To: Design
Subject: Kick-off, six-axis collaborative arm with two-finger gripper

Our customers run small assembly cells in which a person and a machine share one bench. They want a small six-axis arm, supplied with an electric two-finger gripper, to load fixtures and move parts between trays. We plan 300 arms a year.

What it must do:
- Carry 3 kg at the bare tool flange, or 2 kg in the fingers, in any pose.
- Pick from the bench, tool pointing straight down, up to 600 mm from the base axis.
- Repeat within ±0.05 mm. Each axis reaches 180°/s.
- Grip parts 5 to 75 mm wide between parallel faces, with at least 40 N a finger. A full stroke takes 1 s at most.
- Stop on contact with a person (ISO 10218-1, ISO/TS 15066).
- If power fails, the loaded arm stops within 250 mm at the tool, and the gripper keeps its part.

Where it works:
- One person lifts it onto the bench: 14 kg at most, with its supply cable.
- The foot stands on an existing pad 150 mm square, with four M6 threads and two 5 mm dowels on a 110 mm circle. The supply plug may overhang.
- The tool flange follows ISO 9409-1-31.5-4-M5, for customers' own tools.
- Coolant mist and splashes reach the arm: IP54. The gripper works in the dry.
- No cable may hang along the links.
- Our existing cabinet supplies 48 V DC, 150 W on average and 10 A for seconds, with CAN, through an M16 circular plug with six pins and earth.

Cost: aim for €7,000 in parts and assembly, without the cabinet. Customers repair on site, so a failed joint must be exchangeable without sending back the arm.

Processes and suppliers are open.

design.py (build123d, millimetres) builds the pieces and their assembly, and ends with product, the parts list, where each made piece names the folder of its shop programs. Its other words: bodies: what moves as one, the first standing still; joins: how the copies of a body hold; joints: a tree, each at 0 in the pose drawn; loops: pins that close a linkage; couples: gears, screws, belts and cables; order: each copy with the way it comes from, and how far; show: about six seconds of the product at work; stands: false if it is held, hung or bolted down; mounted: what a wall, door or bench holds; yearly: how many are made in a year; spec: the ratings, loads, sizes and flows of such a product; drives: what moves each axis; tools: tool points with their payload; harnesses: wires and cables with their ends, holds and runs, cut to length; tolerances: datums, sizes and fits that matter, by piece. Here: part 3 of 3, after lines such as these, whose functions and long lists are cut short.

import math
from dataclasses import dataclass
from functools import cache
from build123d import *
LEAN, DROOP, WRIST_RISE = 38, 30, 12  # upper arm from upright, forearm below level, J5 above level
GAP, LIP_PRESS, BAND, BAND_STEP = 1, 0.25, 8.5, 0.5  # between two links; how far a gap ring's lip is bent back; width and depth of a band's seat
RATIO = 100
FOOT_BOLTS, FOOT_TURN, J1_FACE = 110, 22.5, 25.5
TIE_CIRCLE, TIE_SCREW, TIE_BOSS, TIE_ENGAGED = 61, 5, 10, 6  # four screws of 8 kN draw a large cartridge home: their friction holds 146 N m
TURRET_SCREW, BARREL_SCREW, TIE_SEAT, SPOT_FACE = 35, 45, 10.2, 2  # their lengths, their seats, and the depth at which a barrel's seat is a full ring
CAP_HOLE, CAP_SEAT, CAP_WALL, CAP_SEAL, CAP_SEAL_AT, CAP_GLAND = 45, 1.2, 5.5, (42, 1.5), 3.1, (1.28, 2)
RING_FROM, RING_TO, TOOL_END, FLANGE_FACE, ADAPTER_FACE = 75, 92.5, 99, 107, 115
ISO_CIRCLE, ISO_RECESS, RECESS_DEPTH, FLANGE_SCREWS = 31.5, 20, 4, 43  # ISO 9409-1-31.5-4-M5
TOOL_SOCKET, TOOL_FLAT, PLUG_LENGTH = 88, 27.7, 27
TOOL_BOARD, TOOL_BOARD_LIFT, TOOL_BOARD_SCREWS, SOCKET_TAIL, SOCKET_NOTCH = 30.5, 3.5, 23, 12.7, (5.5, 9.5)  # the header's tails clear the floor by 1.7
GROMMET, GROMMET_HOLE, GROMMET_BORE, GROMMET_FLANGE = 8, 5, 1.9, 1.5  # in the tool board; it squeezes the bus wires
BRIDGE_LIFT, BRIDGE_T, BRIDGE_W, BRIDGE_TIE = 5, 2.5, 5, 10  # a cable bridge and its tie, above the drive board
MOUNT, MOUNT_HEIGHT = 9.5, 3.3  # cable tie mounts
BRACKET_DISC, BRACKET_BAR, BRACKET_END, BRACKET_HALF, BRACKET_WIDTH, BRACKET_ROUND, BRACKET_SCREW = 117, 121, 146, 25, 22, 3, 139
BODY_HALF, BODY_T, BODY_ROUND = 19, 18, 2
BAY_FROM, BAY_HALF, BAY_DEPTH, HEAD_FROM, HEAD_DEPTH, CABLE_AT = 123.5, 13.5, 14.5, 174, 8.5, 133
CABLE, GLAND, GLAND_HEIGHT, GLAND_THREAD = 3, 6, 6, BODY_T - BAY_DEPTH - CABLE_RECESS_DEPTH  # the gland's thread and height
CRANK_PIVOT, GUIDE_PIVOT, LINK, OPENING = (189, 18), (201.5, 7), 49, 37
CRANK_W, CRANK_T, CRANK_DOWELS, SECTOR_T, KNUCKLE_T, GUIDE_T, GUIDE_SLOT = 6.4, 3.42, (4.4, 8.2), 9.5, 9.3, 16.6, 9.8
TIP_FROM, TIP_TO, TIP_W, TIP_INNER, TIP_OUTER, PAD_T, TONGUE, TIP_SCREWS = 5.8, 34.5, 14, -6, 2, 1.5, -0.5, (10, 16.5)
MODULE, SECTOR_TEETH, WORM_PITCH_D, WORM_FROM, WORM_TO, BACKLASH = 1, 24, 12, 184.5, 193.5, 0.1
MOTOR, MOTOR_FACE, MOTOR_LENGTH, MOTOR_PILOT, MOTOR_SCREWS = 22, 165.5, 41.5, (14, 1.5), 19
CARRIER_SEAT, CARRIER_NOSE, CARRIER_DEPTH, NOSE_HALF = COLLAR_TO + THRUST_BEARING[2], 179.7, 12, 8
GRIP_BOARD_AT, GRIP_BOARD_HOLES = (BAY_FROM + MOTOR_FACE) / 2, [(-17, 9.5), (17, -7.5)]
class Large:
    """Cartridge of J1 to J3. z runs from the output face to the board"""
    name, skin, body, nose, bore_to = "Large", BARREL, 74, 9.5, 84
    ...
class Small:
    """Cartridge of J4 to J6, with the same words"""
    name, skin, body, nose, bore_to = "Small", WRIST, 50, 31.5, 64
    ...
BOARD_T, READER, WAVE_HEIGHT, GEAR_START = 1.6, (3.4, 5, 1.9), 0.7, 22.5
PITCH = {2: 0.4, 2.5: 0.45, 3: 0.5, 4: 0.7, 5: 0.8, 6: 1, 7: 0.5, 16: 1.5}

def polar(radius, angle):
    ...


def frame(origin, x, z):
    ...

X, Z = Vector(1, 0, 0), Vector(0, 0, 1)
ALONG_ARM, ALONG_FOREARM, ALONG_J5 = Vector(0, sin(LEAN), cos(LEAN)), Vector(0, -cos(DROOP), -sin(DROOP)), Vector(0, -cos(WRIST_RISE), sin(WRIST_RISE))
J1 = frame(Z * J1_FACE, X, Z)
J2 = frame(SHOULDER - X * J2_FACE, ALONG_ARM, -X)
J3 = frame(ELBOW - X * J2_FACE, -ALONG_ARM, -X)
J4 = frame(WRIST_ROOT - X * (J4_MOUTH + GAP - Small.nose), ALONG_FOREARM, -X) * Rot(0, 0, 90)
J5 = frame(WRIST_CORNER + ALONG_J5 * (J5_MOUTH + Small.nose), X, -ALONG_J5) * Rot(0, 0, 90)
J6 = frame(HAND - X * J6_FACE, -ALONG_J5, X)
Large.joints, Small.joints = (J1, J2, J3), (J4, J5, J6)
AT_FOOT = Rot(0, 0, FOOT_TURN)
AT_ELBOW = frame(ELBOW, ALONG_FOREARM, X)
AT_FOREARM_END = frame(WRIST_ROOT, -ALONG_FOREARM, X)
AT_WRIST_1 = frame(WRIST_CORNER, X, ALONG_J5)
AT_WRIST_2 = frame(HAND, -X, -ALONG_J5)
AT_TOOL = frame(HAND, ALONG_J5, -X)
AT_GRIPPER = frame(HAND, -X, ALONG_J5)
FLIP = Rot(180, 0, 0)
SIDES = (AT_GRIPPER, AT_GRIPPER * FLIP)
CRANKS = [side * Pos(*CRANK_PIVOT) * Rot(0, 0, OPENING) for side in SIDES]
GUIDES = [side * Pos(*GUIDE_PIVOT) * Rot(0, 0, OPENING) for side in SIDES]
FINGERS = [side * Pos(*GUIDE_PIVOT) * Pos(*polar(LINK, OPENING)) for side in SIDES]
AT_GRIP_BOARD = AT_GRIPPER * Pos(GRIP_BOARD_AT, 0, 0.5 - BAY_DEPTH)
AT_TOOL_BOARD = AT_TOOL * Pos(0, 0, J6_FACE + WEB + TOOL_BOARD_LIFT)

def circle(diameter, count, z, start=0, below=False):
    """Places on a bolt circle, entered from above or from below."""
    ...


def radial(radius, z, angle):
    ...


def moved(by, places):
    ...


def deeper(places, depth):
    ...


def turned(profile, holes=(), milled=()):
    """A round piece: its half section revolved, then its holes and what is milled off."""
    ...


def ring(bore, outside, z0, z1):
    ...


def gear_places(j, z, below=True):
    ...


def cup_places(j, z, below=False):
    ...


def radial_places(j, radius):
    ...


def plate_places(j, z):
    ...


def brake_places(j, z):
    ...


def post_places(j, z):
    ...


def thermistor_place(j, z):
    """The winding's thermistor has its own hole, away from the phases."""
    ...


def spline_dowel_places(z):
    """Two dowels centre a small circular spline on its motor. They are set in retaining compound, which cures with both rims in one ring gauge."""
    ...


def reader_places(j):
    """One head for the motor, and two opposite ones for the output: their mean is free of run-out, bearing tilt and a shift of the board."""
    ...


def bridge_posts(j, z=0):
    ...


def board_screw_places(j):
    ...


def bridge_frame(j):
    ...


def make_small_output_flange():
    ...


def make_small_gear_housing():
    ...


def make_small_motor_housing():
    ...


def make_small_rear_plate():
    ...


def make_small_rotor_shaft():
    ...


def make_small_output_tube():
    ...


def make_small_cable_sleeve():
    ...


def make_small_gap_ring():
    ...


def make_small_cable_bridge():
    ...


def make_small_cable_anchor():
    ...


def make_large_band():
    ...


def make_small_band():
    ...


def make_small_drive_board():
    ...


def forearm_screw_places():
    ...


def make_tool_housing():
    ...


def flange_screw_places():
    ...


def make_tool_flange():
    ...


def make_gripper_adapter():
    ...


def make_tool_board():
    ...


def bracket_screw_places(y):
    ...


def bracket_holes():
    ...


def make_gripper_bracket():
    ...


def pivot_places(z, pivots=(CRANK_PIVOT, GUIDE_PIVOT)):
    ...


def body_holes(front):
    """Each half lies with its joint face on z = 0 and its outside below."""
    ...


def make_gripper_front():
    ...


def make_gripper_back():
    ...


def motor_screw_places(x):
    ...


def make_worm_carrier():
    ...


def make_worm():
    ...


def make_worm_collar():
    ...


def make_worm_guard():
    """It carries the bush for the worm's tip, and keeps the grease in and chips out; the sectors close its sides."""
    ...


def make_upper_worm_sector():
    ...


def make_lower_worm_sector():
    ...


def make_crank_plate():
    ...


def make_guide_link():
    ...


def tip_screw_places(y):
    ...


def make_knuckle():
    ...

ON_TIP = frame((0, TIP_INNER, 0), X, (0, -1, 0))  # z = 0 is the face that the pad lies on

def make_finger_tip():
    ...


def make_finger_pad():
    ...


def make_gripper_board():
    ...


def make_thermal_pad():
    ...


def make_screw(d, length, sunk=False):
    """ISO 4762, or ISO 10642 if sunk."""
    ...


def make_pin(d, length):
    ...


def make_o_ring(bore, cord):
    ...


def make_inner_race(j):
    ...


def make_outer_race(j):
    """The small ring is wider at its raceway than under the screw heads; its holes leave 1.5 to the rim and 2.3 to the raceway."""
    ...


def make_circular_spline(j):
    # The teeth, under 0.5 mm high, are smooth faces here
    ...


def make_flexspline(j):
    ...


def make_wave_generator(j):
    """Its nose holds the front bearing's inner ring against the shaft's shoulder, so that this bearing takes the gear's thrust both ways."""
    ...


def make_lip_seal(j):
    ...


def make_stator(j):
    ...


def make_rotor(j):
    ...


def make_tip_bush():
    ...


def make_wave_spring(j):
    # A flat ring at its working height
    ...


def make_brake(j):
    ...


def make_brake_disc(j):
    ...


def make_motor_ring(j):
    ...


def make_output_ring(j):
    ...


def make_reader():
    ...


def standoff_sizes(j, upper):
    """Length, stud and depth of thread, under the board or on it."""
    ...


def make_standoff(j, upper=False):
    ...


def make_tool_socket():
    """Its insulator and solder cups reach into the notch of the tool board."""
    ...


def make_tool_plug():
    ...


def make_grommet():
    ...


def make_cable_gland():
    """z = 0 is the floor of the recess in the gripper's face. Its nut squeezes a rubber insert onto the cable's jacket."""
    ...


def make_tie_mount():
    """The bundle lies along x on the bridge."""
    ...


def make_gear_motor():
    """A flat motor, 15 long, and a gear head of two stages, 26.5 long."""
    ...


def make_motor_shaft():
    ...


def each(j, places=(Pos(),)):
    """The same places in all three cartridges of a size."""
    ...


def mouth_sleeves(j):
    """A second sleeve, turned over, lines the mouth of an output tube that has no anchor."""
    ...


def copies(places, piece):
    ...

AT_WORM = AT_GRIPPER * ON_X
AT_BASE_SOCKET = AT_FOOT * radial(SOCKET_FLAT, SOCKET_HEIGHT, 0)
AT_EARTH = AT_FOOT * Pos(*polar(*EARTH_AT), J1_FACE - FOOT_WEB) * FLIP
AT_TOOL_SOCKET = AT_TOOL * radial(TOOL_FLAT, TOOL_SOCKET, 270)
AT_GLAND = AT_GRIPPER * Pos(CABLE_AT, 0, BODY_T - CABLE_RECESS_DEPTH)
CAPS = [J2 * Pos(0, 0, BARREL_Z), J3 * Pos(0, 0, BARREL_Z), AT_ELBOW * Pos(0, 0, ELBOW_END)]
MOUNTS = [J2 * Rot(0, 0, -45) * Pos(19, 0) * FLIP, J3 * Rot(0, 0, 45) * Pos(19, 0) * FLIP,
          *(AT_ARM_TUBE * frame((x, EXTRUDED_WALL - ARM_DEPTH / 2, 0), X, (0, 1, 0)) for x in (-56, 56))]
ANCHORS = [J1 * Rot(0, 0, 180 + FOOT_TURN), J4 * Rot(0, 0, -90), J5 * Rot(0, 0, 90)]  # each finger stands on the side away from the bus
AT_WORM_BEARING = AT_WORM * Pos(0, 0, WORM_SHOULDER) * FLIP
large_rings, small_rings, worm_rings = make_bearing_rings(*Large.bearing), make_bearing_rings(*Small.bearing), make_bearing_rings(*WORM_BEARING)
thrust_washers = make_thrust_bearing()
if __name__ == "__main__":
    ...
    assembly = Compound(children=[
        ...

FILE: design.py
        *copies(each(Large, radial_places(Large, Large.skin / 2 - BAND_STEP - 0.2))[Large.radial_count:], make_screw(*Large.radial_screw, True)),  # Large radial screw
        *copies(each(Large, [Pos(0, 0, Large.band_z)])[1:], make_large_band()),  # Large band
        *copies(Small.joints, make_small_output_flange()),  # Small output flange
        *copies(Small.joints, make_small_gear_housing()),  # Small gear housing
        *copies(Small.joints, make_small_motor_housing()),  # Small motor housing
        *copies(Small.joints, make_small_rear_plate()),  # Small rear plate
        *copies(Small.joints, make_small_rotor_shaft()),  # Small rotor shaft
        *copies(Small.joints, make_small_output_tube()),  # Small output tube
        *copies([*Small.joints, mouth_sleeves(Small)[2]], make_small_cable_sleeve()),  # Small cable sleeve
        *copies(ANCHORS[1:], make_small_cable_anchor()),  # Small cable anchor
        *copies(Small.joints, make_small_gap_ring()),  # Small gap ring
        *copies(Small.joints, make_inner_race(Small)),  # Small output bearing inner ring
        *copies(Small.joints, make_outer_race(Small)),  # Small output bearing outer ring
        *copies(Small.joints, make_circular_spline(Small)),  # Small circular spline
        *copies(Small.joints, make_flexspline(Small)),  # Small flexspline
        *copies(Small.joints, make_wave_generator(Small)),  # Small wave generator
        *copies(Small.joints, make_lip_seal(Small)),  # Small lip seal
        *copies(Small.joints, make_stator(Small)),  # Small stator
        *copies(Small.joints, make_rotor(Small)),  # Small rotor
        *copies(Small.joints, make_wave_spring(Small)),  # Small wave spring
        *copies(Small.joints, make_brake(Small)),  # Small brake
        *copies(Small.joints, make_brake_disc(Small)),  # Small brake disc
        *copies(Small.joints, make_motor_ring(Small)),  # Small motor encoder ring
        *copies(Small.joints, make_output_ring(Small)),  # Small output encoder ring
        *copies(each(Small, [Pos(0, 0, Small.front_bearing), Pos(0, 0, Small.rear_bearing)]), small_rings[0]),  # Small rotor bearing inner ring
        *copies(each(Small, [Pos(0, 0, Small.front_bearing), Pos(0, 0, Small.rear_bearing)]), small_rings[1]),  # Small rotor bearing outer ring
        *copies(each(Small, [Pos(0, 0, Small.spline_to + 0.4 * Small.oring[1])]), make_o_ring(*Small.oring)),  # Small gear O-ring
        *copies(each(Small, [Pos(0, 0, Small.board_z)]), make_small_drive_board()),  # Small drive board
        *copies(each(Small, post_places(Small, Small.plate_to)), make_standoff(Small)),  # Small standoff
        *copies(each(Small, bridge_posts(Small)), make_standoff(Small, True)),  # Small bridge standoff
        *copies(each(Small, [bridge_frame(Small)]), make_small_cable_bridge()),  # Small cable bridge
        *copies(each(Small, board_screw_places(Small)), make_screw(Small.post_screw, 6)),  # Small board screw
        *copies(each(Small, gear_places(Small, Small.gear_seat)), make_screw(*Small.gear_screw)),  # Small gear screw
        *copies(each(Small, cup_places(Small, Small.boss_to)), make_screw(*Small.cup_screw)),  # Small cup screw
        *copies(each(Small, plate_places(Small, Small.plate_to - Small.plate_sink)), make_screw(*Small.plate_screw)),  # Small plate screw
        *copies(each(Small, brake_places(Small, Small.brake_seat)), make_screw(*Small.brake_screw)),  # Small brake screw
        *copies(each(Small, radial_places(Small, Small.skin / 2 - BAND_STEP - 0.2)), make_screw(*Small.radial_screw, True)),  # Small radial screw
        *copies(each(Small, [Pos(0, 0, Small.band_z)]), make_small_band()),  # Small band
        *copies(each(Large, reader_places(Large)) + each(Small, reader_places(Small)), make_reader()),  # Encoder read head
        *copies(MOUNTS, make_tie_mount()),  # Tie mount
        AT_TOOL * make_tool_housing(),  # Tool housing-1
        AT_TOOL_BOARD * make_tool_board(),  # Tool board-1
        AT_TOOL_BOARD * make_grommet(),  # Grommet-1
        *copies(moved(AT_TOOL_BOARD, circle(TOOL_BOARD_SCREWS, 2, 0)), turned(ring(2.2, 4, -TOOL_BOARD_LIFT, 0))),  # Tool board spacer
        *copies(moved(AT_TOOL_BOARD, circle(TOOL_BOARD_SCREWS, 2, BOARD_T)), make_screw(2, 8)),  # Tool board screw
        AT_TOOL_SOCKET * make_tool_socket(),  # Tool socket-1
        AT_TOOL_SOCKET * make_tool_plug(),  # Tool plug-1
        AT_TOOL * make_tool_flange(),  # Tool flange-1
        *copies(moved(AT_TOOL, deeper(flange_screw_places(), 2.8)), make_screw(2.5, 10)),  # Tool flange screw
        AT_TOOL * make_gripper_adapter(),  # Gripper adapter-1
        AT_TOOL * Pos(0, -ISO_CIRCLE / 2, FLANGE_FACE - 4.5) * make_pin(5, 16),  # Adapter dowel-1
        AT_TOOL * Pos(0, ISO_CIRCLE / 2, ADAPTER_FACE - 6) * make_pin(5, 10),  # Bracket dowel-1
        *copies(moved(AT_TOOL, circle(ISO_CIRCLE, 4, ADAPTER_FACE - 5.2, 45)), make_screw(5, 10)),  # Adapter screw
        AT_GRIPPER * make_gripper_bracket(),  # Gripper bracket-1
        *copies(moved(AT_GRIPPER, bracket_holes()[0].places), make_screw(4, 12, True)),  # Bracket base screw
        *copies(moved(AT_GRIPPER, bracket_screw_places(BRACKET_HALF)), make_screw(3, 10, True)),  # Bracket side screw
        AT_GRIPPER * make_gripper_back(),  # Gripper back-1
        AT_GRIPPER * FLIP * make_gripper_front(),  # Gripper front-1
        *copies(moved(AT_GRIPPER, deeper(body_holes(False)[1].places, 3)), make_screw(2, 20)),  # Gripper body screw
        AT_GLAND * make_cable_gland(),  # Cable gland-1
        AT_GRIP_BOARD * make_gripper_board(),  # Gripper board-1
        AT_GRIP_BOARD * Pos(0, 0, -0.5) * make_thermal_pad(),  # Thermal pad-1
        *copies([AT_GRIP_BOARD * Pos(x, y, 1) for x, y in GRIP_BOARD_HOLES], make_screw(2, 4)),  # Gripper board screw
        AT_GRIPPER * make_worm_carrier(),  # Worm carrier-1
        *copies(moved(AT_GRIPPER, body_holes(False)[2].places[:2]), make_screw(3, 12, True)),  # Carrier screw
        *copies(moved(AT_GRIPPER, body_holes(False)[2].places[2:]), make_screw(3, 10, True)),  # Guard screw
        AT_GRIPPER * make_gear_motor(),  # Gripper motor-1
        AT_WORM * make_motor_shaft(),  # Gripper motor shaft-1
        *copies(moved(AT_GRIPPER, motor_screw_places(CARRIER_NOSE)), make_screw(2, 18)),  # Gripper motor screw
        AT_WORM_BEARING * worm_rings[0],  # Worm bearing inner ring-1
        AT_WORM_BEARING * worm_rings[1],  # Worm bearing outer ring-1
        AT_WORM * thrust_washers[0],  # Thrust bearing shaft ring-1
        AT_WORM * thrust_washers[1],  # Thrust bearing housing ring-1
        AT_WORM * make_worm(),  # Worm-1
        AT_GRIPPER * make_worm_guard(),  # Worm guard-1
        AT_WORM * make_worm_collar(),  # Worm collar-1
        AT_WORM * make_tip_bush(),  # Worm tip bush-1
        CRANKS[1] * make_upper_worm_sector(),  # Upper worm sector-1
        CRANKS[0] * make_lower_worm_sector(),  # Lower worm sector-1
        *copies([crank * Pos(0, 0, z) for crank in CRANKS for z in (-SECTOR_T / 2 - CRANK_T, SECTOR_T / 2)], make_crank_plate()),  # Crank plate
        *copies([crank * Pos(x, 0, -8) for crank in CRANKS for x in CRANK_DOWELS], make_pin(2.5, 16)),  # Crank dowel
        *copies(GUIDES, make_guide_link()),  # Guide link

        *copies(moved(AT_GRIPPER, pivot_places(-BODY_T + 0.3)), make_pin(3, 30)),  # Pivot pin
        *copies([link * Pos(LINK, 0, -8) for link in CRANKS + GUIDES], make_pin(3, 16)),  # Knuckle pin
        *copies(FINGERS, make_knuckle()),  # Knuckle
        *copies([finger * ON_TIP for finger in FINGERS], make_finger_tip()),  # Finger tip
        *copies([finger * ON_TIP for finger in FINGERS], make_finger_pad()),  # Finger pad
        *copies([finger * place for finger in FINGERS for place in tip_screw_places(TIP_OUTER)], make_screw(2.5, 6, True)),  # Tip screw
    ])


# ---- The product

ORANGE, DYED, RUBBER = "#f08a0a paint", "#f08a0a anodised", "#f08a0a rubber"
A356, AL6061, AL7075 = "aluminium A356", "aluminium 6061-T6", "aluminium 7075-T6"  # the castings are heat treated to T6


def made(material, finish, *names):
    return {name: {"folder": name.lower().replace(" ", "_"), "material": material, "finish": finish} for name in names}


def bought(what, material, finish, grams, **more):
    return {"bought": what, "material": material, "finish": finish, "grams": grams, **more}


def screw(d, length, sunk=False, **more):
    return {"bought": f"ISO{10642 if sunk else 4762} M{d}x{length}", **more}


def thread(male, d, z0, z1):
    return {"male": male, "d": d, "pitch": PITCH[d], "from": [0, 0, z0], "to": [0, 0, z1]}


def standoff(j, upper):
    length, stud, depth = standoff_sizes(j, upper)
    return bought(f"hexagon standoff M{j.post_screw} x {length:g}, male-female", "brass", "nickel", (j.post_screw - 1) / (1 + upper),
                  threads=[thread(True, j.post_screw, 0, -stud), thread(False, j.post_screw, length, length - depth)])


def cartridge_pieces(j, gear, race, motor, ball, brake, grams):
    n, g = j.name, iter(grams)
    return {
        **made(AL7075, "aluminium", f"{n} motor housing", f"{n} rear plate"),
        **made("stainless steel 303", "stainless steel", f"{n} rotor shaft"), **made("stainless steel 420", "stainless steel", f"{n} output tube"),
        **made("acetal (POM)", "black plastic", f"{n} cable sleeve"), **made("PA12", "grey plastic", f"{n} cable bridge", f"{n} cable anchor"),
        **made("rubber NBR", "black rubber", f"{n} gap ring"), **made("silicone", RUBBER, f"{n} band"), **made("FR4", "green", f"{n} drive board"),
        f"{n} circular spline": bought(gear, "cast iron" if j is Large else "alloy steel", "grey steel", next(g)),
        f"{n} flexspline": bought(gear, "alloy steel", "bright steel", next(g)),
        f"{n} wave generator": bought(gear, "bearing steel", "bright steel", next(g)),
        f"{n} output bearing inner ring": bought(race, "bearing steel", "bright steel", next(g)),
        f"{n} output bearing outer ring": bought(race, "bearing steel", "bright steel", next(g)),
        f"{n} stator": bought(motor, "laminated silicon steel, copper", "copper", next(g)),
        f"{n} rotor": bought(motor, "steel ring with neodymium magnets", "nickel", next(g)),
        f"{n} rotor bearing inner ring": bought(ball, "bearing steel", "bright steel", next(g)),
        f"{n} rotor bearing outer ring": bought(ball, "bearing steel", "bright steel", next(g)),
        f"{n} brake": bought(brake, "steel", "blackened steel", next(g)),
        f"{n} brake disc": bought(brake, "steel", "grey steel", next(g)),
        f"{n} motor encoder ring": bought(f"magnetic encoder ring {j.motor_ring}, 17 bit", "stainless steel", "dark grey steel", next(g)),
        f"{n} output encoder ring": bought(f"magnetic encoder ring {j.output_ring}, absolute 19 bit", "stainless steel", "dark grey steel", next(g)),
        f"{n} lip seal": bought(f"shaft seal G {j.tube} x {j.seat} x 3", "rubber NBR", "black rubber", 1),
        f"{n} wave spring": bought(f"wave spring washer for a bearing of {j.bearing[1]} mm, free height 1.6, 30 N", "spring steel", "steel", 0.4),
        f"{n} gear O-ring": {"bought": "ORING {}x{}".format(*j.oring)},
        f"{n} standoff": standoff(j, False), f"{n} bridge standoff": standoff(j, True),
        f"{n} gear screw": screw(*j.gear_screw), f"{n} cup screw": screw(*j.cup_screw), f"{n} plate screw": screw(*j.plate_screw),
        f"{n} brake screw": screw(*j.brake_screw), f"{n} board screw": screw(j.post_screw, 6), f"{n} radial screw": screw(*j.radial_screw, True)}


# The gears' toothed rings and cups have their catalogue sizes (size 14: ring 50 x 6, eight M3 on 44, cup 18.5), with hollow wave generators.
# Output bearings, motors, brakes and encoder rings are suppliers' made-to-order versions with the rollers and windings of stock sizes
# Through the worm (24 to 1, 43 % at a friction of 0.1) the rated grip asks 0.42 N m at 276 rpm of the gear head and 15 mN m of the motor: 19 W, or 0.8 A. The peak asks 0.77 N m, at a standstill
GEAR_MOTOR = "brushless planetary gear motor 22 mm, flat motor 24 V 15 W with Hall encoder, 35 to 1 at 81 %, 0.43 N m at 280 rpm, 0.9 N m peak"
PIECES = {
    **made(A356, ORANGE, "Turret", "Arm housing", "Elbow shell", "Forearm end", "First wrist housing", "Second wrist housing"),
    **made(AL6061, ORANGE, "Foot", "Forearm tube"), **made("aluminium 6063-T6", ORANGE, "Upper arm tube"), **made("aluminium 5052-H32", "aluminium", "Foot plate"),
    **made("PC-ABS", "#f08a0a plastic", "Barrel cap"), **made("silicone", RUBBER, "Turret cover", "Wrist cover", "Forearm cover"),
    **made("steel C45", "blackened steel", "Large output flange", "Large gear housing"), **made(AL7075, "aluminium", "Small output flange"), **made(AL6061, "aluminium", "Small gear housing"),
    **made(AL6061, DYED, "Tool housing", "Tool flange", "Gripper adapter", "Gripper bracket", "Gripper back", "Gripper front", "Crank plate", "Finger tip"),
    **made(AL7075, DYED, "Guide link", "Knuckle"), **made(AL6061, "aluminium", "Worm carrier", "Worm guard"), **made("stainless steel 303", "stainless steel", "Worm collar"),
    **made("case-hardening steel 16MnCr5", "polished steel", "Worm"), **made("phosphor bronze", "bronze", "Upper worm sector", "Lower worm sector"),
    **made("rubber NBR", RUBBER, "Finger pad"), **made("rubber NBR", "black rubber", "Foot gasket"), **made("silicone", "grey rubber", "Thermal pad"),
    **made("FR4", "green", "Tool board", "Gripper board"),
    **cartridge_pieces(Large, "strain wave reducer, high torque hollow cup component set 20, 100 to 1, 52 N m", "bolted crossed roller bearing 16 x 70 x 12.5, sealed, static 9 kN",
                       "frameless torque motor 60 x 14, bore 33, 0.7 N m, 48 V, thermistor in the winding", "thin section ball bearing 6705-2RS 25 x 32 x 4, clearance C3", "slim spring-applied brake 0.8 N m, 48 V, bore 21",
                       (105, 56, 84, 115, 185, 180, 68, 3, 4, 80, 10, 12, 9)),
    **cartridge_pieces(Small, "strain wave reducer, high torque hollow cup component set 14, 100 to 1, 10 N m",
                       "bolted crossed roller bearing 11 x 50.2 x 8, full complement of 3 mm rollers on a pitch circle of 32, sealed, static 6 kN",
                       "frameless torque motor 38 x 10, bore 17, 0.15 N m, 48 V, thermistor in the winding", "thin section ball bearing 6702-2RS 15 x 21 x 4, clearance C3", "slim spring-applied brake 0.2 N m, 48 V, bore 13",
                       (44, 18, 35, 38, 50, 62, 17, 1.5, 2, 23, 5, 4, 3)),
    "Encoder read head": bought("magnetic encoder read head, surface mount, 3.3 V, SPI", "epoxy", "black plastic", 0.1),
    "Base socket": bought("circular connector M16, 6 pins and earth, panel, sealed, 63 V, 16 A", "brass", "nickel", 28, threads=[thread(True, 16, 0, -10)]),
    "Tool socket": bought("push-pull panel socket size 00, 4 pins, 2 A", "brass", "nickel", 2, threads=[thread(True, 7, 0, -7)]),
    "Tool plug": bought("push-pull plug size 00, 4 pins, 2 A, with bend relief", "brass", "#f08a0a plastic", 4),
    "Tie mount": bought("cable tie mount 9.5 x 9.5, for bonding", "PA6", "white plastic", 0.14),
    "Grommet": bought(f"rubber grommet for a 5 mm hole, 5 x {GROMMET_BORE}, 1.6 mm panel", "rubber EPDM", "black rubber", 0.2),
    "Cable gland": bought("miniature cable gland M6, clamps 2.5 to 3.2 mm", "brass", "black paint", 2, threads=[thread(True, GLAND, 0, -GLAND_THREAD)]),
    "Gripper motor": bought(GEAR_MOTOR, "steel", "steel", 85, threads=[{**thread(False, 2, 0, 0), "from": [MOTOR_FACE, 0, z], "to": [MOTOR_FACE - 4.5, 0, z]} for z in (MOTOR_SCREWS / 2, -MOTOR_SCREWS / 2)]),
    "Gripper motor shaft": bought(GEAR_MOTOR, "steel", "bright steel", 1.1),
    **{f"Worm bearing {part} ring": bought("flanged ball bearing MF137ZZ 7 x 13 x 4", "bearing steel", "bright steel", grams) for part, grams in (("inner", 0.7), ("outer", 1.5))},
    **{f"Thrust bearing {part} ring": bought("miniature thrust ball bearing F7-13M 7 x 13 x 4.5, static 2.2 kN", "bearing steel", "bright steel", grams) for part, grams in (("shaft", 0.9), ("housing", 1.6))},
    "Worm tip bush": bought("wrapped plain bearing bush 4 x 5.5 x 3, steel-backed bronze and PTFE", "bronze", "bronze", 0.25),
    "Dowel bush": bought("hardened dowel bush 7 x 5.4 x 7", "steel", "bright steel", 0.85), "Key hole plug": bought("flanged silicone sealing plug for an 8 mm hole, bead 9, head 8.7", "silicone", "black rubber", 0.2),
    "Counterbore plug": bought("silicone sealing plug 10.8 x 2.5, for the counterbore of an M5 washer", "silicone", RUBBER, 0.3),
    "Tie washer": bought("hardened flat washer 5.3 x 10 x 1.5, 300 HV", "steel", ORANGE, 0.66),
    "Cap O-ring": {"bought": "ORING {}x{}".format(*CAP_SEAL)},
    **{name: {"bought": f"ISO2338 {size}"} for name, size in (("Foot dowel", "4x10"), ("Wrist dowel", "4x8"), ("Spline dowel", "2x8"), ("Adapter dowel", "5x16"), ("Bracket dowel", "5x10"),
                                                              ("Tool flange dowel", "3x8"), ("Crank dowel", "2.5x16"), ("Pivot pin", "3x30"), ("Knuckle pin", "3x16"))},
    "Foot plate screw": screw(2.5, 8, True), "Earth screw": screw(3, 6), "Foot screw": screw(Large.out_screw, 12), "Turret screw": screw(TIE_SCREW, TURRET_SCREW), "Barrel screw": screw(TIE_SCREW, BARREL_SCREW, finish=ORANGE),
    "Arm tube screw": screw(3, 6, True), "Forearm screw": screw(2.5, 5, True), "Wrist flange screw": screw(Small.out_screw, 8), "Tool board screw": screw(2, 8),
    "Tool board spacer": bought(f"nylon spacer M2 x {TOOL_BOARD_LIFT}, outside 4", "PA6", "white plastic", 0.04), "Tool flange screw": screw(2.5, 10), "Adapter screw": screw(5, 10),
    "Bracket base screw": screw(4, 12, True), "Bracket side screw": screw(3, 10, True), "Gripper body screw": screw(2, 20), "Gripper board screw": screw(2, 4),
    "Carrier screw": screw(3, 12, True), "Guard screw": screw(3, 10, True), "Gripper motor screw": screw(2, 18), "Tip screw": screw(2.5, 6, True)}


def names(piece, count, group=0):
    """The copies of a piece in the given group of so many."""
    return [f"{piece}-{group * count + k + 1}" for k in range(count)]


def point(place, x=0, y=0, z=0):
    return [round(v, 3) for v in (place * Pos(x, y, z)).position]


def way(place, x=0, y=0, z=1):
    return [round(v, 6) for v in (place * Pos(x, y, z)).position - place.position]


def put(what, direction, travel=60):
    return {"put": [what] if isinstance(what, str) else what, "from": list(direction), "travel": travel}


def put_each(what, places):
    return [put(name, way(place), 20) for name, place in zip(what, places)]


LINERS = ["Large cable anchor-1", "Large cable sleeve-4", "Large cable sleeve-5", "Small cable anchor-1", "Small cable anchor-2", "Small cable sleeve-4"]


class Cartridge:
    """One joint: the names of its copies, what moves with what, and how it is built."""

    def __init__(self, name, j, index, on, moves, carries_motor, travel):
        self.name, self.j, self.index, self.on, self.moves, self.travel = name, j, index, on, moves, travel
        self.place, self.number = j.joints[index], index + 3 * (j is Small)
        self.bush, self.dowels = names("Dowel bush", 1, index) * (j is Large), names("Spline dowel", 2, index) * (j is Small)
        self.liner = LINERS[self.number]
        self.heads = names("Encoder read head", 3, self.number)
        self.case, self.output = (moves, on) if carries_motor else (on, moves)
        self.rear, self.front, self.last = way(self.place), way(self.place, z=-1), self("board screw", len(j.post_angles))[-1]

    def __call__(self, piece, count=0):
        found = names(f"{self.j.name} {piece}", count or 1, self.index)
        return found if count else found[0]

    def bodies(self):
        j, posts = self.j, len(self.j.post_angles)
        seam = self("radial screw", j.radial_count) if j is Small else names("Large radial screw", j.radial_count, self.index - 1) * (self.index > 0)
        seam += [self("band")] if j is Small else [f"Large band-{self.index}"] * (self.index > 0)
        case = [*map(self, ("output bearing outer ring", "gear housing", "circular spline", "gear O-ring", "motor housing", "stator", "wave spring", "rear plate", "brake", "drive board", "gap ring")),
                *self("rotor bearing outer ring", 2), *self("gear screw", j.gear_count), *self("plate screw", len(j.plate_angles)), *self("brake screw", 3), *self("standoff", posts),
                *self("board screw", posts), *self("bridge standoff", 2), self("cable bridge"), *self.heads, *self.dowels]
        output = [*map(self, ("output flange", "output tube", "output bearing inner ring", "flexspline", "output encoder ring", "cable sleeve")), self.liner, *self("cup screw", j.cup_count)]
        if j is Small:
            case, output = case + seam, output + names("Wrist flange screw", 4, self.index) + names("Wrist dowel", 1, self.index)
        else:
            case, output = case + self.bush, output + seam
        return {self.case: case, self.output: output,
                f"{self.name} rotor": [*map(self, ("rotor shaft", "rotor", "wave generator", "lip seal", "brake disc", "motor encoder ring")), *self("rotor bearing inner ring", 2)]}

    def joins(self):
        """Glue is retaining compound; the two hubs are driven by flats as well."""
        pairs = [("output tube", "output flange", "glue"), ("cable sleeve", "output tube", "press"), ("output encoder ring", "output tube", "glue"), ("stator", "motor housing", "glue"),
                 ("rotor", "rotor shaft", "glue"), ("wave generator", "rotor shaft", "glue"), ("lip seal", "wave generator", "press"), ("brake disc", "rotor shaft", "glue"),
                 ("motor encoder ring", "rotor shaft", "glue")]
        return [*([self(a), self(b), how] for a, b, how in pairs), *([inner, self("rotor shaft"), "press"] for inner in self("rotor bearing inner ring", 2)),
                [self("rotor bearing outer ring", 2)[0], self("motor housing"), "glue"], [self.liner, self("output tube"), "glue" if "anchor" in self.liner else "press"],
                *([head, self("drive board"), "solder"] for head in self.heads), *([dowel, self("motor housing"), "glue"] for dowel in self.dowels)]

    def joints(self):
        hinge = {"type": "hinge", "at": point(self.place, z=self.j.race_to - 4), "axis": self.rear}
        return [{"name": self.name, "on": self.on, "moves": self.moves, "range": self.travel, **hinge},
                {"name": f"{self.name} rotor", "on": self.case, "moves": f"{self.name} rotor", **hinge, "at": point(self.place, z=self.j.stack_from)}]

    def couple(self):
        return {"follows": f"{self.name} rotor", "drive": self.name, "ratio": RATIO if self.case == self.moves else -RATIO, "between": [self("wave generator"), self("flexspline")], "unit": True}

    def drive(self):
        rated, peak = (50, 105) if self.j is Large else (10, 28)
        return {"joint": self.name, "by": [self("stator"), self("rotor")], "rated": rated, "peak": peak, "speed": 180, "brake": True}

    def build(self):
        """The cup is set in its ring first; the wave generator is then turned in, as the gear goes onto the motor."""
        j, n, posts = self.j, self.name, len(self.j.post_angles)
        rear, front = lambda what: put(what, self.rear, 115), lambda what: put(what, self.front, 115)
        first, second = map(list, zip(self("rotor bearing inner ring", 2), self("rotor bearing outer ring", 2)))
        dowel = names("Wrist dowel", 1, self.index) if j is Small else ["Foot dowel-1"] * (self.index == 0)
        mount = [f"Tie mount-{self.number}"] * (self.number in (1, 2))
        return [{"group": f"{n} rotor", "steps": [rear(self("rotor shaft")), rear(self("rotor")), front(first), rear(second)]},
                {"group": f"{n} gear", "steps": [rear(self("output flange")), rear(self("output tube")), *map(front, dowel), rear([self("output bearing inner ring"), self("output bearing outer ring")]),
                                                 rear(self("flexspline")), rear(self("cup screw", j.cup_count)), rear(self("gear housing")), rear(self("circular spline"))]},
                {"group": f"{n} board", "steps": [rear(self("drive board")), front(self.heads)]},
                {"group": n, "steps": [rear(self("motor housing")), rear(self("stator")), rear(f"@{n} rotor"), rear(self("wave spring")), rear(self("rear plate")), rear(self("plate screw", len(j.plate_angles))),
                                       *(front(self(p)) for p in ("wave generator", "lip seal", "gear O-ring")), *map(front, self.dowels), front(f"@{n} gear"),
                                       front(self("gear screw", j.gear_count)), *map(front, mount), front(self.liner), rear([self("brake"), self("brake disc")]), rear(self("brake screw", 3)), rear(self("standoff", posts)),
                                       rear(self("motor encoder ring")), rear(self("output encoder ring")), rear(self("cable sleeve")), rear(f"@{n} board"),
                                       rear(self("bridge standoff", 2)), rear(self("cable bridge")), rear(self("board screw", posts))]}]


FOLD, WRIST_BEND = 90 + LEAN + DROOP, DROOP + WRIST_RISE
C1, C2, C3, C4, C5, C6 = CARTRIDGES = [
    # Ranges are kept by the controller, which also keeps folded links apart; there are no hard stops. At 168 degrees from straight the wrist lies on the upper arm.
    # Each board counts its joint's whole turns and stores the count; a brake can't be opened unless the logic is fed, so no turn goes unseen
    Cartridge("base", Large, 0, "foot", "turret", True, [-270, 270]), Cartridge("shoulder", Large, 1, "turret", "upper arm", True, [-175 - LEAN, 175 - LEAN]),
    Cartridge("elbow", Large, 2, "upper arm", "forearm", False, [FOLD - 165, FOLD + 165]), Cartridge("wrist 1", Small, 0, "forearm", "first wrist", True, [-175 - WRIST_BEND, 175 - WRIST_BEND]),
    Cartridge("wrist 2", Small, 1, "first wrist", "second wrist", False, [-270, 270]), Cartridge("tool roll", Small, 2, "second wrist", "hand", False, [-270, 270])]

BODIES = {
    "foot": ["Foot-1", "Foot gasket-1", "Foot plate-1", "Base socket-1", "Earth screw-1", "Foot dowel-1", *names("Foot plate screw", 4), *names("Foot screw", 8)],
    "turret": ["Turret-1", "Turret cover-1", "Tie mount-1", *names("Tie washer", 4), *names("Turret screw", 4), *names("Counterbore plug", 4)],
    "upper arm": ["Upper arm tube-1", *names("Tie mount", 2, 1), *names("Tie washer", 12)[4:], *names("Arm housing", 2), *names("Barrel screw", 8), *names("Barrel cap", 2), *names("Cap O-ring", 2), *names("Arm tube screw", 4)],
    "forearm": ["Elbow shell-1", "Forearm tube-1", "Forearm end-1", "Forearm cover-1", "Barrel cap-3", "Cap O-ring-3", "Tie mount-2", *names("Forearm screw", 4), *names("Key hole plug", 4)],
    "first wrist": ["First wrist housing-1", "Wrist cover-1"], "second wrist": ["Second wrist housing-1", "Wrist cover-2", *names("Key hole plug", 4, 1)],
    "hand": ["Tool flange dowel-1", "Bracket dowel-1", "Cable gland-1", "Worm guard-1", "Worm tip bush-1"] + [copy for piece, count in (
        ("Tool housing", 1), ("Tool board", 1), ("Tool board spacer", 2), ("Tool board screw", 2), ("Tool socket", 1), ("Tool plug", 1), ("Tool flange", 1), ("Tool flange screw", 8),
        ("Gripper adapter", 1), ("Adapter dowel", 1), ("Adapter screw", 4), ("Gripper bracket", 1), ("Bracket base screw", 4), ("Bracket side screw", 4), ("Gripper back", 1),
        ("Gripper front", 1), ("Gripper body screw", 4), ("Grommet", 1), ("Gripper board", 1), ("Thermal pad", 1), ("Gripper board screw", 2), ("Worm carrier", 1), ("Carrier screw", 2), ("Guard screw", 2),
        ("Gripper motor", 1), ("Gripper motor screw", 2), ("Worm bearing outer ring", 1), ("Thrust bearing housing ring", 1), ("Pivot pin", 4)) for copy in names(piece, count)],
    "worm": ["Worm-1", "Worm collar-1", "Gripper motor shaft-1", "Worm bearing inner ring-1", "Thrust bearing shaft ring-1"]}
JOINS = [["Foot dowel-1", C1("output flange"), "press"], ["Turret cover-1", "Turret-1", "snap"], ["Forearm cover-1", "Forearm end-1", "snap"],
         ["Wrist cover-1", "First wrist housing-1", "snap"], ["Wrist cover-2", "Second wrist housing-1", "snap"],
         *([seal, part, "press"] for seal, *parts in zip(names("Cap O-ring", 3), names("Barrel cap", 3), [*names("Arm housing", 2), "Elbow shell-1"]) for part in parts),
         *([c("gap ring"), link, "press"] for c, link in zip(CARTRIDGES, ("Turret-1", *names("Arm housing", 2), *["First wrist housing-1"] * 2, "Second wrist housing-1"))),
         *([plug, "Turret-1", "press"] for plug in names("Counterbore plug", 4)), ["Tool flange dowel-1", "Tool housing-1", "press"], ["Bracket dowel-1", "Gripper adapter-1", "press"],
         *([housing, "Upper arm tube-1", "glue"] for housing in names("Arm housing", 2)), *([end, "Forearm tube-1", "glue"] for end in ("Elbow shell-1", "Forearm end-1")),
         *([dowel, c("output flange"), "press"] for dowel, c in zip(names("Wrist dowel", 3), CARTRIDGES[3:])), ["Adapter dowel-1", "Gripper adapter-1", "press"],
         *([mount, base, "glue"] for mount, base in zip(names("Tie mount", 4), (C2("output flange"), C3("output flange"), *["Upper arm tube-1"] * 2))),
         *([bush, link, "glue"] for bush, link in zip(names("Dowel bush", 3), ("Turret-1", *names("Arm housing", 2)))),
         *([plug, link, "press"] for k, link in enumerate(("Forearm end-1", "Second wrist housing-1")) for plug in names("Key hole plug", 4, k)),
         ["Tool plug-1", "Tool socket-1", "press"],  # held by the plug's own push-pull latch
         ["Worm tip bush-1", "Worm guard-1", "press"], *([pin, "Gripper back-1", "press"] for pin in names("Pivot pin", 4))]
JOINTS, LOOPS, FINGER_GROUPS = [], [], []
for c in CARTRIDGES:
    JOINS += c.joins()
    JOINTS += c.joints()
    for body, members in c.bodies().items():
        BODIES.setdefault(body, []).extend(members)
JOINTS.append({"name": "worm", "type": "hinge", "on": "hand", "moves": "worm", "at": point(AT_WORM, z=HEAD_FROM), "axis": way(AT_WORM)})
SHUT, WIDE = 0.8 - OPENING, 62 - OPENING
for k, (side, joint) in enumerate((("lower", "grip"), ("upper", "upper crank"))):
    wheel, plates, dowels = f"{side.capitalize()} worm sector-1", names("Crank plate", 2, k), names("Crank dowel", 2, k)
    guide, knuckle, tip, pad, crank_pin, guide_pin = *(f"{p}-{k + 1}" for p in ("Guide link", "Knuckle", "Finger tip", "Finger pad", "Knuckle pin")), f"Knuckle pin-{k + 3}"
    pins, outward = way(SIDES[k]), way(SIDES[k], 0, 1, 0)
    BODIES |= {f"{side} crank": [wheel, *plates, *dowels, crank_pin], f"{side} guide": [guide, guide_pin], f"{side} finger": [knuckle, tip, pad, *names("Tip screw", 2, k)]}
    JOINS += [*([dowel, part, "press"] for dowel in dowels for part in (wheel, *plates)), *([crank_pin, plate, "press"] for plate in plates), [guide_pin, guide, "press"], [pad, tip, "glue"]]
    JOINTS += [{"name": joint, "type": "hinge", "on": "hand", "moves": f"{side} crank", "at": point(CRANKS[k]), "axis": pins, "range": [SHUT, WIDE]},
               {"name": f"{side} knuckle", "type": "hinge", "on": f"{side} crank", "moves": f"{side} finger", "at": point(CRANKS[k], LINK), "axis": pins},
               {"name": f"{side} guide", "type": "hinge", "on": "hand", "moves": f"{side} guide", "at": point(GUIDES[k]), "axis": pins}]
    LOOPS.append({"between": [f"{side} finger", f"{side} guide"], "at": point(FINGERS[k]), "axis": pins})
    FINGER_GROUPS.append({"group": f"{side} finger", "steps": [
        put(knuckle, pins), put(guide, way(GUIDES[k], 0, -1, 0)), put(guide_pin, pins), put(tip, outward), put(names("Tip screw", 2, k), outward), put(pad, way(SIDES[k], 0, -1, 0)),
        put(plates[0], way(SIDES[k], z=-1)), put(wheel, way(CRANKS[k], 0, 1, 0)), put(plates[1], pins), put([*dowels, crank_pin], pins)]})

# All screws get medium thread lock, and pilots and faces that part inside from outside get flange sealant. The worm runs in lithium EP grease, NLGI 2.
# Class 12.9 in the cartridges: M2 0.5, M2.5 1, M3 1.9, M4 4.3, M5 9 N m; turret and barrel screws, class 12.9, 8 N m.
# Output flanges, class 12.9: the foot's eight M5 at 6 N m hold 166 N m by friction (peak 105), a wrist's four M4 at 3 N m hold 42 (peak 28). Elsewhere M3 1, M4 2.4, M5 5 N m.
# Board screws and brass standoffs, also in the cartridges: M2 0.1, M2.5 0.15 N m.
# A joint is changed as a whole cartridge, and a board with its cartridge drawn out.
ORDER = [
    *(step for c in CARTRIDGES for step in c.build()), *FINGER_GROUPS,
    {"group": "turret", "steps": [put("Turret-1", Z), put(C1.bush, -Z, 90), put("@shoulder", -X), *put_each(names("Large radial screw", 12), moved(J2, radial_places(Large, 0)))]},
    {"group": "upper arm", "steps": [put("Upper arm tube-1", Z), put("Tie mount-3", -ALONG_ARM), put("Tie mount-4", ALONG_ARM),
                                     put("Arm housing-1", -ALONG_ARM), put("Arm housing-2", ALONG_ARM), put(names("Arm tube screw", 4), X), put(C2.bush + C3.bush, X, 90)]},
    {"group": "forearm", "steps": [put("Forearm end-1", Z), put("Forearm tube-1", -ALONG_FOREARM), put("Elbow shell-1", -ALONG_FOREARM), *put_each(names("Forearm screw", 4), forearm_screw_places())]},
    {"group": "worm guard", "steps": [put("Worm guard-1", Z), put("Worm tip bush-1", -X)]},
    {"group": "worm drive", "steps": [put("Worm carrier-1", Z), put(["Worm bearing inner ring-1", "Worm bearing outer ring-1"], -X), put("Worm-1", -X), put(["Thrust bearing housing ring-1", "Thrust bearing shaft ring-1"], X),
                                      put("Worm collar-1", X), put(["Gripper motor-1", "Gripper motor shaft-1"], X), put(names("Gripper motor screw", 2), -X), put("@worm guard", -X)]},
    {"group": "gripper front", "steps": [put("Gripper front-1", Z), put("Cable gland-1", ALONG_J5)]},
    {"group": "adapter", "steps": [put("Gripper adapter-1", Z), put(["Adapter dowel-1", "Bracket dowel-1"], -X)]},  # on the bench press, so that no force goes through the wrist
    {"group": "tool socket", "steps": [put("Tool socket-1", Z)]},  # its leads are soldered on at the bench
    {"group": "tool board", "steps": [put("Tool board-1", Z), put("Grommet-1", -X)]},
    *({"group": f"cap {k}", "steps": [put(f"Barrel cap-{k}", Z), put(f"Cap O-ring-{k}", way(place, z=-1))]} for k, place in enumerate(CAPS, 1)),
    {"group": "gripper", "steps": [put("Gripper back-1", Z), put("Thermal pad-1", ALONG_J5), put("Gripper board-1", ALONG_J5), put(names("Gripper board screw", 2), ALONG_J5),
                                   put("@worm drive", ALONG_J5), put(names("Carrier screw", 2) + names("Guard screw", 2), -ALONG_J5), put("@upper finger", way(SIDES[1], 0, 1, 0)),
                                   put("@lower finger", way(SIDES[0], 0, 1, 0)), put(names("Pivot pin", 4), ALONG_J5), put("@gripper front", ALONG_J5),
                                   put(names("Gripper body screw", 4), -ALONG_J5)]},
    put("Foot-1", Z), put("Base socket-1", way(AT_BASE_SOCKET)), put("Earth screw-1", -Z), put("@base", Z), put(names("Foot screw", 8), -Z), put(C1("gap ring"), Z, 130),
    put("@turret", Z, 130), put(names("Tie washer", 4), Z), put(names("Turret screw", 4), Z), put("Large band-1", -X, 130), put(C2("gap ring"), -X, 130), put("@upper arm", -X, 130),
    put(names("Tie washer", 4, 1), -X), put(names("Barrel screw", 4), -X), put("@elbow", X, 130), put(names("Tie washer", 4, 2), -X), put(names("Barrel screw", 4, 1), -X),
    put(C3("gap ring"), X), put("@forearm", X), *put_each(names("Large radial screw", 12, 1), moved(J3, radial_places(Large, 0))),
    put("@wrist 1", -X), put(names("Wrist flange screw", 4), X), put(C4("gap ring"), -X, 70), put("First wrist housing-1", -X, 70),
    *put_each(C4("radial screw", 8), moved(J4, radial_places(Small, 0))),
    put("@wrist 2", ALONG_J5, 70), *put_each(C5("radial screw", 8), moved(J5, radial_places(Small, 0))), put(C5("band"), ALONG_J5), put(C5("gap ring"), ALONG_J5),
    put("Second wrist housing-1", ALONG_J5), put(names("Wrist flange screw", 4, 1), ALONG_J5, 80),
    put("@tool roll", -X, 70), *put_each(C6("radial screw", 8), moved(J6, radial_places(Small, 0))), put(C6("band"), -X), put(C6("gap ring"), -X),
    put("Tool housing-1", -X), put(names("Wrist flange screw", 4, 2), -X), put("@tool socket", way(AT_TOOL_SOCKET), 30), put(names("Tool board spacer", 2), -X), put("@tool board", -X),
    put(names("Tool board screw", 2), -X), put("Tool flange dowel-1", -X), put("Tool flange-1", -X), put(names("Tool flange screw", 8), -X),
    {"put": ["Large band-2", C4("band")], "in_place": "threaded"},
    put("Foot gasket-1", -Z), put("Foot plate-1", -Z), put(names("Foot plate screw", 4), -Z), put("@cap 1", -X), put("@cap 2", -X), put("@cap 3", X), put(names("Counterbore plug", 4), Z, 20),
    put(["Turret cover-1", "Forearm cover-1", "Wrist cover-2"], X), put("Wrist cover-1", -ALONG_J5, 20), put(names("Key hole plug", 4), X, 20), put(names("Key hole plug", 4, 1), ALONG_J5, 20),
    put("@adapter", -X), put(names("Adapter screw", 4), -X), put("Gripper bracket-1", -X), put(names("Bracket base screw", 4), -X),
    put("@gripper", -X), *put_each(names("Bracket side screw", 4), moved(AT_GRIPPER, bracket_screw_places(0))), put("Tool plug-1", way(AT_TOOL_SOCKET), 20)]


# Supply rails, all 48 V from one source in the cabinet, which has their fuses and a braking resistor that cuts in at 54 V:
#   +48V feeds the motor bridges only: 3 A mean and 10 A for seconds, through the contactor, 5 A slow fuse, AWG20 and 6 A contacts.
#     The wrist (3.3 A with all three at full power, AWG22, and AWG24 of 5 A to the last joint; 6 A contacts) hangs on a 4 A fuse on the elbow's board.
#   +48V_SAFE feeds the brakes, the 12 V of the gate drivers and the tool: 1.1 A, through the safety relay, 1.6 A fuse, AWG26 and contacts of 2 A or more.
#     Each brake has a 0.5 A fuse on its board. The tool board makes 24 V for the gripper, limited to 1 A.
#   +48V_LOGIC feeds the 3.3 V of controllers and read heads: 0.1 A, 1 A fuse, AWG26. It stays on in a stop.
# The stop button has the motors brake for 0.2 s at most; then relay and contactor both open, and either takes the torque away. No joint can feed +48V_SAFE,
#   so the brakes close whatever the processors do. The controller keeps the tool under 1.5 m/s. From that, the brakes alone, which bite within 15 ms,
#   stop the stretched arm on its way down with 2 kg in 13 degrees, or 190 mm at the tool.
# To free a person, the cabinet's release key feeds +48V_SAFE with the contactor open; one brake at a time is then opened from the pendant, and the link is moved by hand.
# Each joint's motor plugs into J3 of its own drive board: large 5 A, 11 A at peak torque, on two AWG22 and two 6 A contacts a phase; small 1.4 A and 4 A, on one.
#   Its brake (0.12 A, 0.08 A to open, half of that to hold) plugs into J4, its thermistor into J5, and its three read heads are on that board.
# On each board J1 and J2 have one pin-out, and the motor's plug has two ways fewer (large 8 and 6, small 6 and 4), so that no bus lead fits a bridge.
# The rails and the twisted CAN pair come in at J1 and go on from J2. In the hollow shafts the fine-stranded wires are laid up as a rope, with a plastic liner at each mouth:
#   the stretch on the axis takes 2180 degrees a metre in AWG20, which bears 2550; 1840 in AWG22 (2990); 2840 in AWG24 (3440); 2800 in AWG26 (3950).
# The gripper's motor (0.8 A, 1.4 A at peak, on two AWG28 and two 1 A contacts a phase) and its Hall sensors plug into J2 of the gripper board.

def plug(board, ref, **more):
    return {"board": board, "ref": ref, **more}


def lead(on, place, pitch):
    return {"on": on, "by": "lead", "at": point(place), "out": way(place), "row": way(place, 0, 1, 0), "pitch": pitch}


def tie(number, bundle, **more):
    mount = MOUNTS[number - 1]
    return {"tie": f"Tie mount-{number}", "at": point(mount, z=MOUNT_HEIGHT + bundle / 2 + 0.1), "along": way(mount, 1, 0, 0), **more}


def bus(cores):
    """cores: (net, pin at the first end, gauge, colour, amps), in the order of the second end's pins."""
    return [[net, f"a.{pin}", f"b.{k}", f"AWG{gauge} {colour} PTFE flex" + " twisted pair" * net.startswith("CAN"), amps] for k, (net, pin, gauge, colour, amps) in enumerate(cores, 1)]


def feed(rail, pin, gauge, amps):
    return [(rail, pin, gauge, "red", amps), ("GND", 2, gauge, "black", amps), ("CANH", 3, max(gauge, 26), "yellow", 0.05), ("CANL", 4, max(gauge, 26), "green", 0.05)]


def arm_bus(gauge, amps, rail="+48V", pin=1):
    return bus([*feed(rail, pin, gauge, amps), ("+48V_LOGIC", 5, 26, "orange", 0.1), ("+48V_SAFE", 6, 26, "violet", 1.1)])


def via(place, *points):
    return [point(place, *p) for p in points]


def bridge_tie(c, **more):
    return {"tie": c("cable bridge"), "at": point(c.place, z=c.j.board_z + BOARD_T + BRIDGE_TIE), "along": c.rear, **more}


def anchor_tie(c, **more):
    return {"tie": c.liner, "at": point(c.place, z=-c.j.anchor_tie), "along": c.rear, **more}


def shaft_way(c):
    """From the output flange through the hollow shaft."""
    return via(c.place, (0, 0, 2), (0, 0, c.j.board_z / 2), (0, 0, c.j.board_z))


def arch(c, x):
    """From the cable bridge over to a plug on the board."""
    return point(c.place, x / 2, 0, c.j.board_z + BOARD_T + 19)


def link(name, after, a, b, run, wires, cover=None, **holds):
    return {"name": name, "after": after, "ends": {"a": a, "b": b}, "holds": holds, "runs": [{"via": ["a", *run, "b"], **({"cover": cover} if cover else {})}], "wires": wires}


def sleeved(harness, start, end):
    """The same harness, twisted, with a sleeve between two of its holds."""
    run = harness["runs"][0]["via"]
    a, b = run.index(start), run.index(end)
    return harness | {"runs": [{"via": run[:a + 1], "cover": "twisted"}, {"via": run[a:b + 1], "cover": "sleeve"}, {"via": run[b:], "cover": "twisted"}]}


def joint_leads(c):
    j, large, board = c.j, c.j is Large, c("drive board")
    coil, brake, top = c.place * Rot(0, 0, j.lead[1]), c.place * Rot(0, 0, j.brake_lead[1]), j.board_z + BOARD_T
    return [link(f"{c.name} motor".capitalize(), c.last, lead(c("stator"), coil * Pos(j.lead[0], 0, j.stack_from + j.stack + j.overhang), 1.2 if large else 1),
                 plug(board, "J3", fitted_in_place=True, keyed="natural housing with a key of its own"), [j.motor_wire, *via(coil, (j.lead[0], 0, j.plate_to), (j.lead[0], 0, top + 6))],
                 [[f"PHASE_{phase}", f"a.{k}", f"b.{k + row}", f"AWG{22 if large else 24} {colour} PTFE", 2.5 if large else 1.4]
                  for k, (phase, colour) in enumerate(zip("UVW", ("red", "white", "blue")), 1) for row in ((0, 3) if large else (0,))], "sleeve"),
            link(f"{c.name} brake".capitalize(), c.last, lead(c("brake"), brake * radial(j.brake / 2, j.plate_to + 5, 0), 0.8), plug(board, "J4"),
                 [j.brake_wire, *via(brake, (j.brake_lead[0] + 1, 0, top))], [["+48V_BRAKE", "a.1", "b.1", "AWG28 red PTFE", 0.12], ["BRAKE", "a.2", "b.2", "AWG28 grey PTFE", 0.12]], "twisted"),
            link(f"{c.name} thermistor".capitalize(), c.last, lead(c("stator"), c.place * thermistor_place(j, j.stack_from + j.stack + j.overhang), 0.8), plug(board, "J5", **THREADED),
                 [j.thermistor_wire, point(c.place * thermistor_place(j, j.plate_to)), *via(brake, (j.brake_lead[0] + 2, -0.5, top))],
                 [["T_WINDING", "a.1", "b.1", "AWG30 brown PTFE", 0.01], ["GND", "a.2", "b.3", "AWG30 black PTFE", 0.01]], "sleeve")]


def bus_in(c, **more):
    return plug(c("drive board"), "J1", keyed="black housing; like ones are wired alike", **more)


def bus_out(c, **more):
    return bus_in(c, **more) | {"ref": "J2"}


def cups(socket, place, pitch):
    return lead(socket, place * FLIP, pitch) | {"by": "solder"}


def inline(side, **more):
    """One half of the plug pair in the gripper's lid. The cable's half is bonded there; the board's lead reaches it with the lid 45 off."""
    return {"on": "Gripper front-1", "by": "PicoBlade 4", "at": point(AT_GRIPPER, 151, 11, BAY_DEPTH - 1.8), "out": way(AT_GRIPPER, side, 0, 0), "row": way(AT_GRIPPER, 0, 1, 0), **more}


TOOL_BUS = bus(feed("+24V", 1, 28, 0.8))
THREADED = {"fitted_in_place": True}  # only the ends that pass a hollow shaft, a rear plate or the gland get their housing afterwards
HARNESSES = [
    *(harness for c in CARTRIDGES for harness in joint_leads(c)),
    link("Supply", "Foot screw-8", cups("Base socket-1", AT_BASE_SOCKET * Pos(0, 0, -10), 2), bus_in(C1, **THREADED),
         [57, *via(AT_FOOT, (25, 0, 8), (8, 0, 5)), "foot", 125, *shaft_way(C1), "bridge", 22, arch(C1, -14)], arm_bus(20, 4), "twisted", foot=anchor_tie(C1), bridge=bridge_tie(C1)),
    {"name": "Earth", "after": "Earth screw-1", "runs": [["a", 90, *via(AT_FOOT, (34, 12, 8), (20, 33, 11), (0, 38, 17)), "b"]], "wires": [["PE", "a.1", "b.1", "AWG20 green-yellow PTFE"]],
     "ends": {"a": cups("Base socket-1", AT_BASE_SOCKET * Pos(4.5, 0, -10), 2),
              "b": {"on": "Earth screw-1", "by": "ring M3", "at": point(AT_EARTH), "out": way(AT_FOOT, *polar(1, 20), 0), "row": way(AT_EARTH)}}},
    link("Shoulder bus", C2.last, bus_out(C1, after="@turret"), bus_in(C2, **THREADED),
         [70, *via(J1, (4, -9, 123), (-26, -6, 124)), "turret", 142, *via(MOUNTS[0], (-13, 0, 6.5)), *shaft_way(C2), "bridge", 22, arch(C2, -14)],
         arm_bus(20, 4), "twisted", turret=tie(1, Large.bundle), bridge=bridge_tie(C2)),
    link("Upper arm bus", "Tie mount-4", bus_out(C2, after="@upper arm"), bus_in(C3, after="@elbow"),  # tied while the tube is still open
         [122, *via(J2, (12, -5, 119), (12, -13, 114), (28, -14, 108), (45, -10, 108)), "lower", 113, "upper", 129, *via(J3, (45, 12, 108), (10, 7, 119), (-6, 7, 120))],
         arm_bus(20, 4), "twisted", lower=tie(3, Large.bundle), upper=tie(4, Large.bundle)),
    sleeved(link("Forearm bus", C4.last, bus_out(C3, after="@wrist 1", **THREADED), bus_in(C4, **THREADED),
         [25, arch(C3, 14), "barrel", 142, *shaft_way(C3)[::-1], *via(MOUNTS[1], (-13, 0, 6.5)),
          "elbow", 275, *via(MOUNTS[1], (9, 0, 12)), *via(AT_ELBOW, (35, 0, -5), (80, 0, 4)), *via(AT_FOREARM_END, (60, 0, 4), (28, 0, 7), (9, 0, 7)),
          "wrist", 96, *shaft_way(C4), "bridge", 19, arch(C4, -10)], arm_bus(22, 3.3, "+48V_WRIST>+48V", 7),
         elbow=tie(2, Small.bundle, after="@wrist 1"), wrist=anchor_tie(C4), bridge=bridge_tie(C4), barrel=bridge_tie(C3, after="@wrist 1")), "elbow", "wrist"),  # tied with the arm straight
    link("First wrist bus", "@wrist 1", bus_out(C4), bus_in(C5),  # long enough to plug in J5 outside its bore; the slack lies in the corner
         [105, *via(AT_WRIST_1, (-10, -6, -9), (-15, 2, -6), (-8, 12, -8), (-4, 14, 2), (-12, 6, 3))], arm_bus(22, 2.2), "twisted"),
    link("Second wrist bus", C5.last, bus_out(C5), bus_in(C6, after="@tool roll", **THREADED),
         [19, arch(C5, 10), "bridge", 96, *shaft_way(C5)[::-1], "wrist", 55, *via(AT_WRIST_2, (-7, 0, 21), (-18, 4, 10))],
         arm_bus(24, 1.1), "twisted", bridge=bridge_tie(C5), wrist=anchor_tie(C5)),
    link("Tool bus", C6.last, bus_out(C6), plug("Tool board-1", "J1", after="Tool board screw-1", **THREADED),
         [19, arch(C6, 10), "bridge", 97, *shaft_way(C6)[::-1], "grommet", 22, *via(AT_TOOL_BOARD, (0, 3, 13))], bus(feed("+48V_SAFE", 6, 26, 0.5)), "twisted",
         bridge=bridge_tie(C6), grommet={"by": "Grommet-1", "at": point(AT_TOOL_BOARD, z=BOARD_T / 2), "along": way(AT_TOOL_BOARD), "after": "Tool board screw-1"}),
    link("Tool socket", "Tool socket-1", plug("Tool board-1", "J2", after="Tool board screw-1"), cups("Tool socket-1", AT_TOOL_SOCKET * Pos(0, 0, -SOCKET_TAIL), 0.8),
         [32, *via(AT_TOOL_BOARD, (0, -8, 6), (-4, -6, 12))], TOOL_BUS, "twisted"),
    {"name": "Gripper cable", "after": "Cable gland-1", "holds": {"gland": {"by": "Cable gland-1", "at": point(AT_GLAND, z=GLAND_HEIGHT - 2), "along": way(AT_GLAND)}},
     "ends": {"a": {"on": "Tool socket-1", "drawn": "Tool plug-1", "by": "push-pull 4", "at": point(AT_TOOL_SOCKET, z=PLUG_LENGTH), "out": way(AT_TOOL_SOCKET), "after": "Tool plug-1"},
              "strip": {"on": "Gripper front-1", "by": "strip", "at": point(AT_GLAND, z=-1.6), "along": way(AT_GLAND, z=-1)},
              "b": inline(-1, mates="Gripper lead.b", **THREADED)},
     "runs": [["a", 183, *via(AT_GRIPPER, (91, 64, 1), (103, 66, 5), (124, 55, 11), (143, 33, 18), (159, 12, 25), (165, -5, 34), (152, -10, 39), (137, -3, 33)),
               "gland", 5.6, "strip", 22, *via(AT_GRIPPER, (137, 4, 12.5), (143, 10, 12.7)), "b"]],
     "cables": [{"kind": "4x0.08 orange PUR robot cable", "d": CABLE, "from": "a", "to": "strip", "cores": [[net, a[2:], a[2:], size.split()[1], amps] for net, a, _, size, amps in TOOL_BUS]}],
     "wires": [[net, "strip" + a[1:], *rest] for net, a, *rest in TOOL_BUS]},
    link("Gripper lead", "Gripper board screw-2", plug("Gripper board-1", "J1"), inline(1),
         [72, *via(AT_GRIPPER, (159, 12, 12), (161, 13, 8), (156, 13, 6), (142, 12, 7), (137, 12.2, 3), (144, 13, 0), (154, 14, 0))], TOOL_BUS, "twisted"),
    link("Gripper motor", "Carrier screw-1", lead("Gripper motor-1", AT_GRIPPER * frame((MOTOR_FACE - MOTOR_LENGTH + 12, *polar(MOTOR / 2, 135)), (0, 1, 1), (0, -1, 1)), 0.7), plug("Gripper board-1", "J2"),
         [35, *via(AT_GRIPPER, (144, -11.5, 10.5), (152, -13.5, 5))],
         [*([f"PHASE_{phase}", f"a.{k}", f"b.{pin}", f"AWG28 {colour} PTFE", 0.4] for k, (phase, colour) in enumerate(zip("UVW", ("red", "white", "blue")), 1) for pin in (2 * k - 1, 2 * k)),
          *([net, f"a.{k}", f"b.{k + 3}", f"AWG30 {colour} PTFE", 0.02] for k, (net, colour) in enumerate(zip("GND +3V3 HALL_U HALL_V HALL_W".split(), "black orange yellow green grey".split()), 4))], "twisted")]

ABOVE, LOWERED = {"shoulder": -48, "elbow": 68, "wrist 1": -32}, {"shoulder": -55, "elbow": 55, "wrist 1": -12}
product = {
    "name": "Six-axis collaborative robot arm with two-finger gripper",
    "yearly": 300,
    "pieces": PIECES, "bodies": BODIES, "joins": JOINS, "joints": JOINTS, "loops": LOOPS, "order": ORDER, "harnesses": HARNESSES,
    "couples": [*(c.couple() for c in CARTRIDGES),
                {"follows": "worm", "drive": "grip", "ratio": -SECTOR_TEETH, "between": ["Worm-1", "Lower worm sector-1"]},
                {"follows": "upper crank", "drive": "worm", "ratio": -1 / SECTOR_TEETH, "between": ["Upper worm sector-1", "Worm-1"]}],
    "drives": [*(c.drive() for c in CARTRIDGES), {"joint": "grip", "by": ["Gripper motor-1", "Gripper motor shaft-1"], "rated": 4.4, "peak": 8, "speed": 69}],
    "tools": [{"on": "Finger pad-1", "at": point(FINGERS[0], 20, TIP_INNER - PAD_T), "payload_kg": 2}],  # in the fingers; 3 kg at the bare flange
    "show": [{"move": {**ABOVE, "base": -35, "wrist 2": -90, "tool roll": 60, "grip": WIDE}, "seconds": 1.3},
             {"move": LOWERED, "seconds": 0.5}, {"move": {"grip": SHUT + 8}, "seconds": 0.8}, {"move": ABOVE, "seconds": 0.5},
             {"move": {"base": 55, "tool roll": -60}, "seconds": 1.1},
             {"move": LOWERED, "seconds": 0.5}, {"move": {"grip": 10}, "seconds": 0.6}, {"move": ABOVE, "seconds": 0.5},
             {"move": {**{c.name: 0 for c in CARTRIDGES}, "grip": 0}, "seconds": 1.3}],
    "tolerances": {"Small motor housing": {"features": [{"at": point(place, z=-2), "position": 0.04} for place in spline_dowel_places(Small.spline_to)]}},
    "stands": False, "mounted": ["Foot-1"],
    "spec": {"grams": 12400, "volts": 48, "watts": 150,
             "ip": 54,  # of the arm, which has a lip seal in each joint gap; the gripper's links lie open, and its body has no gasket
             "mates": [["Foot-1", f"PCD {FOOT_BOLTS}"], ["Tool flange-1", f"PCD {ISO_CIRCLE}"]]},
}
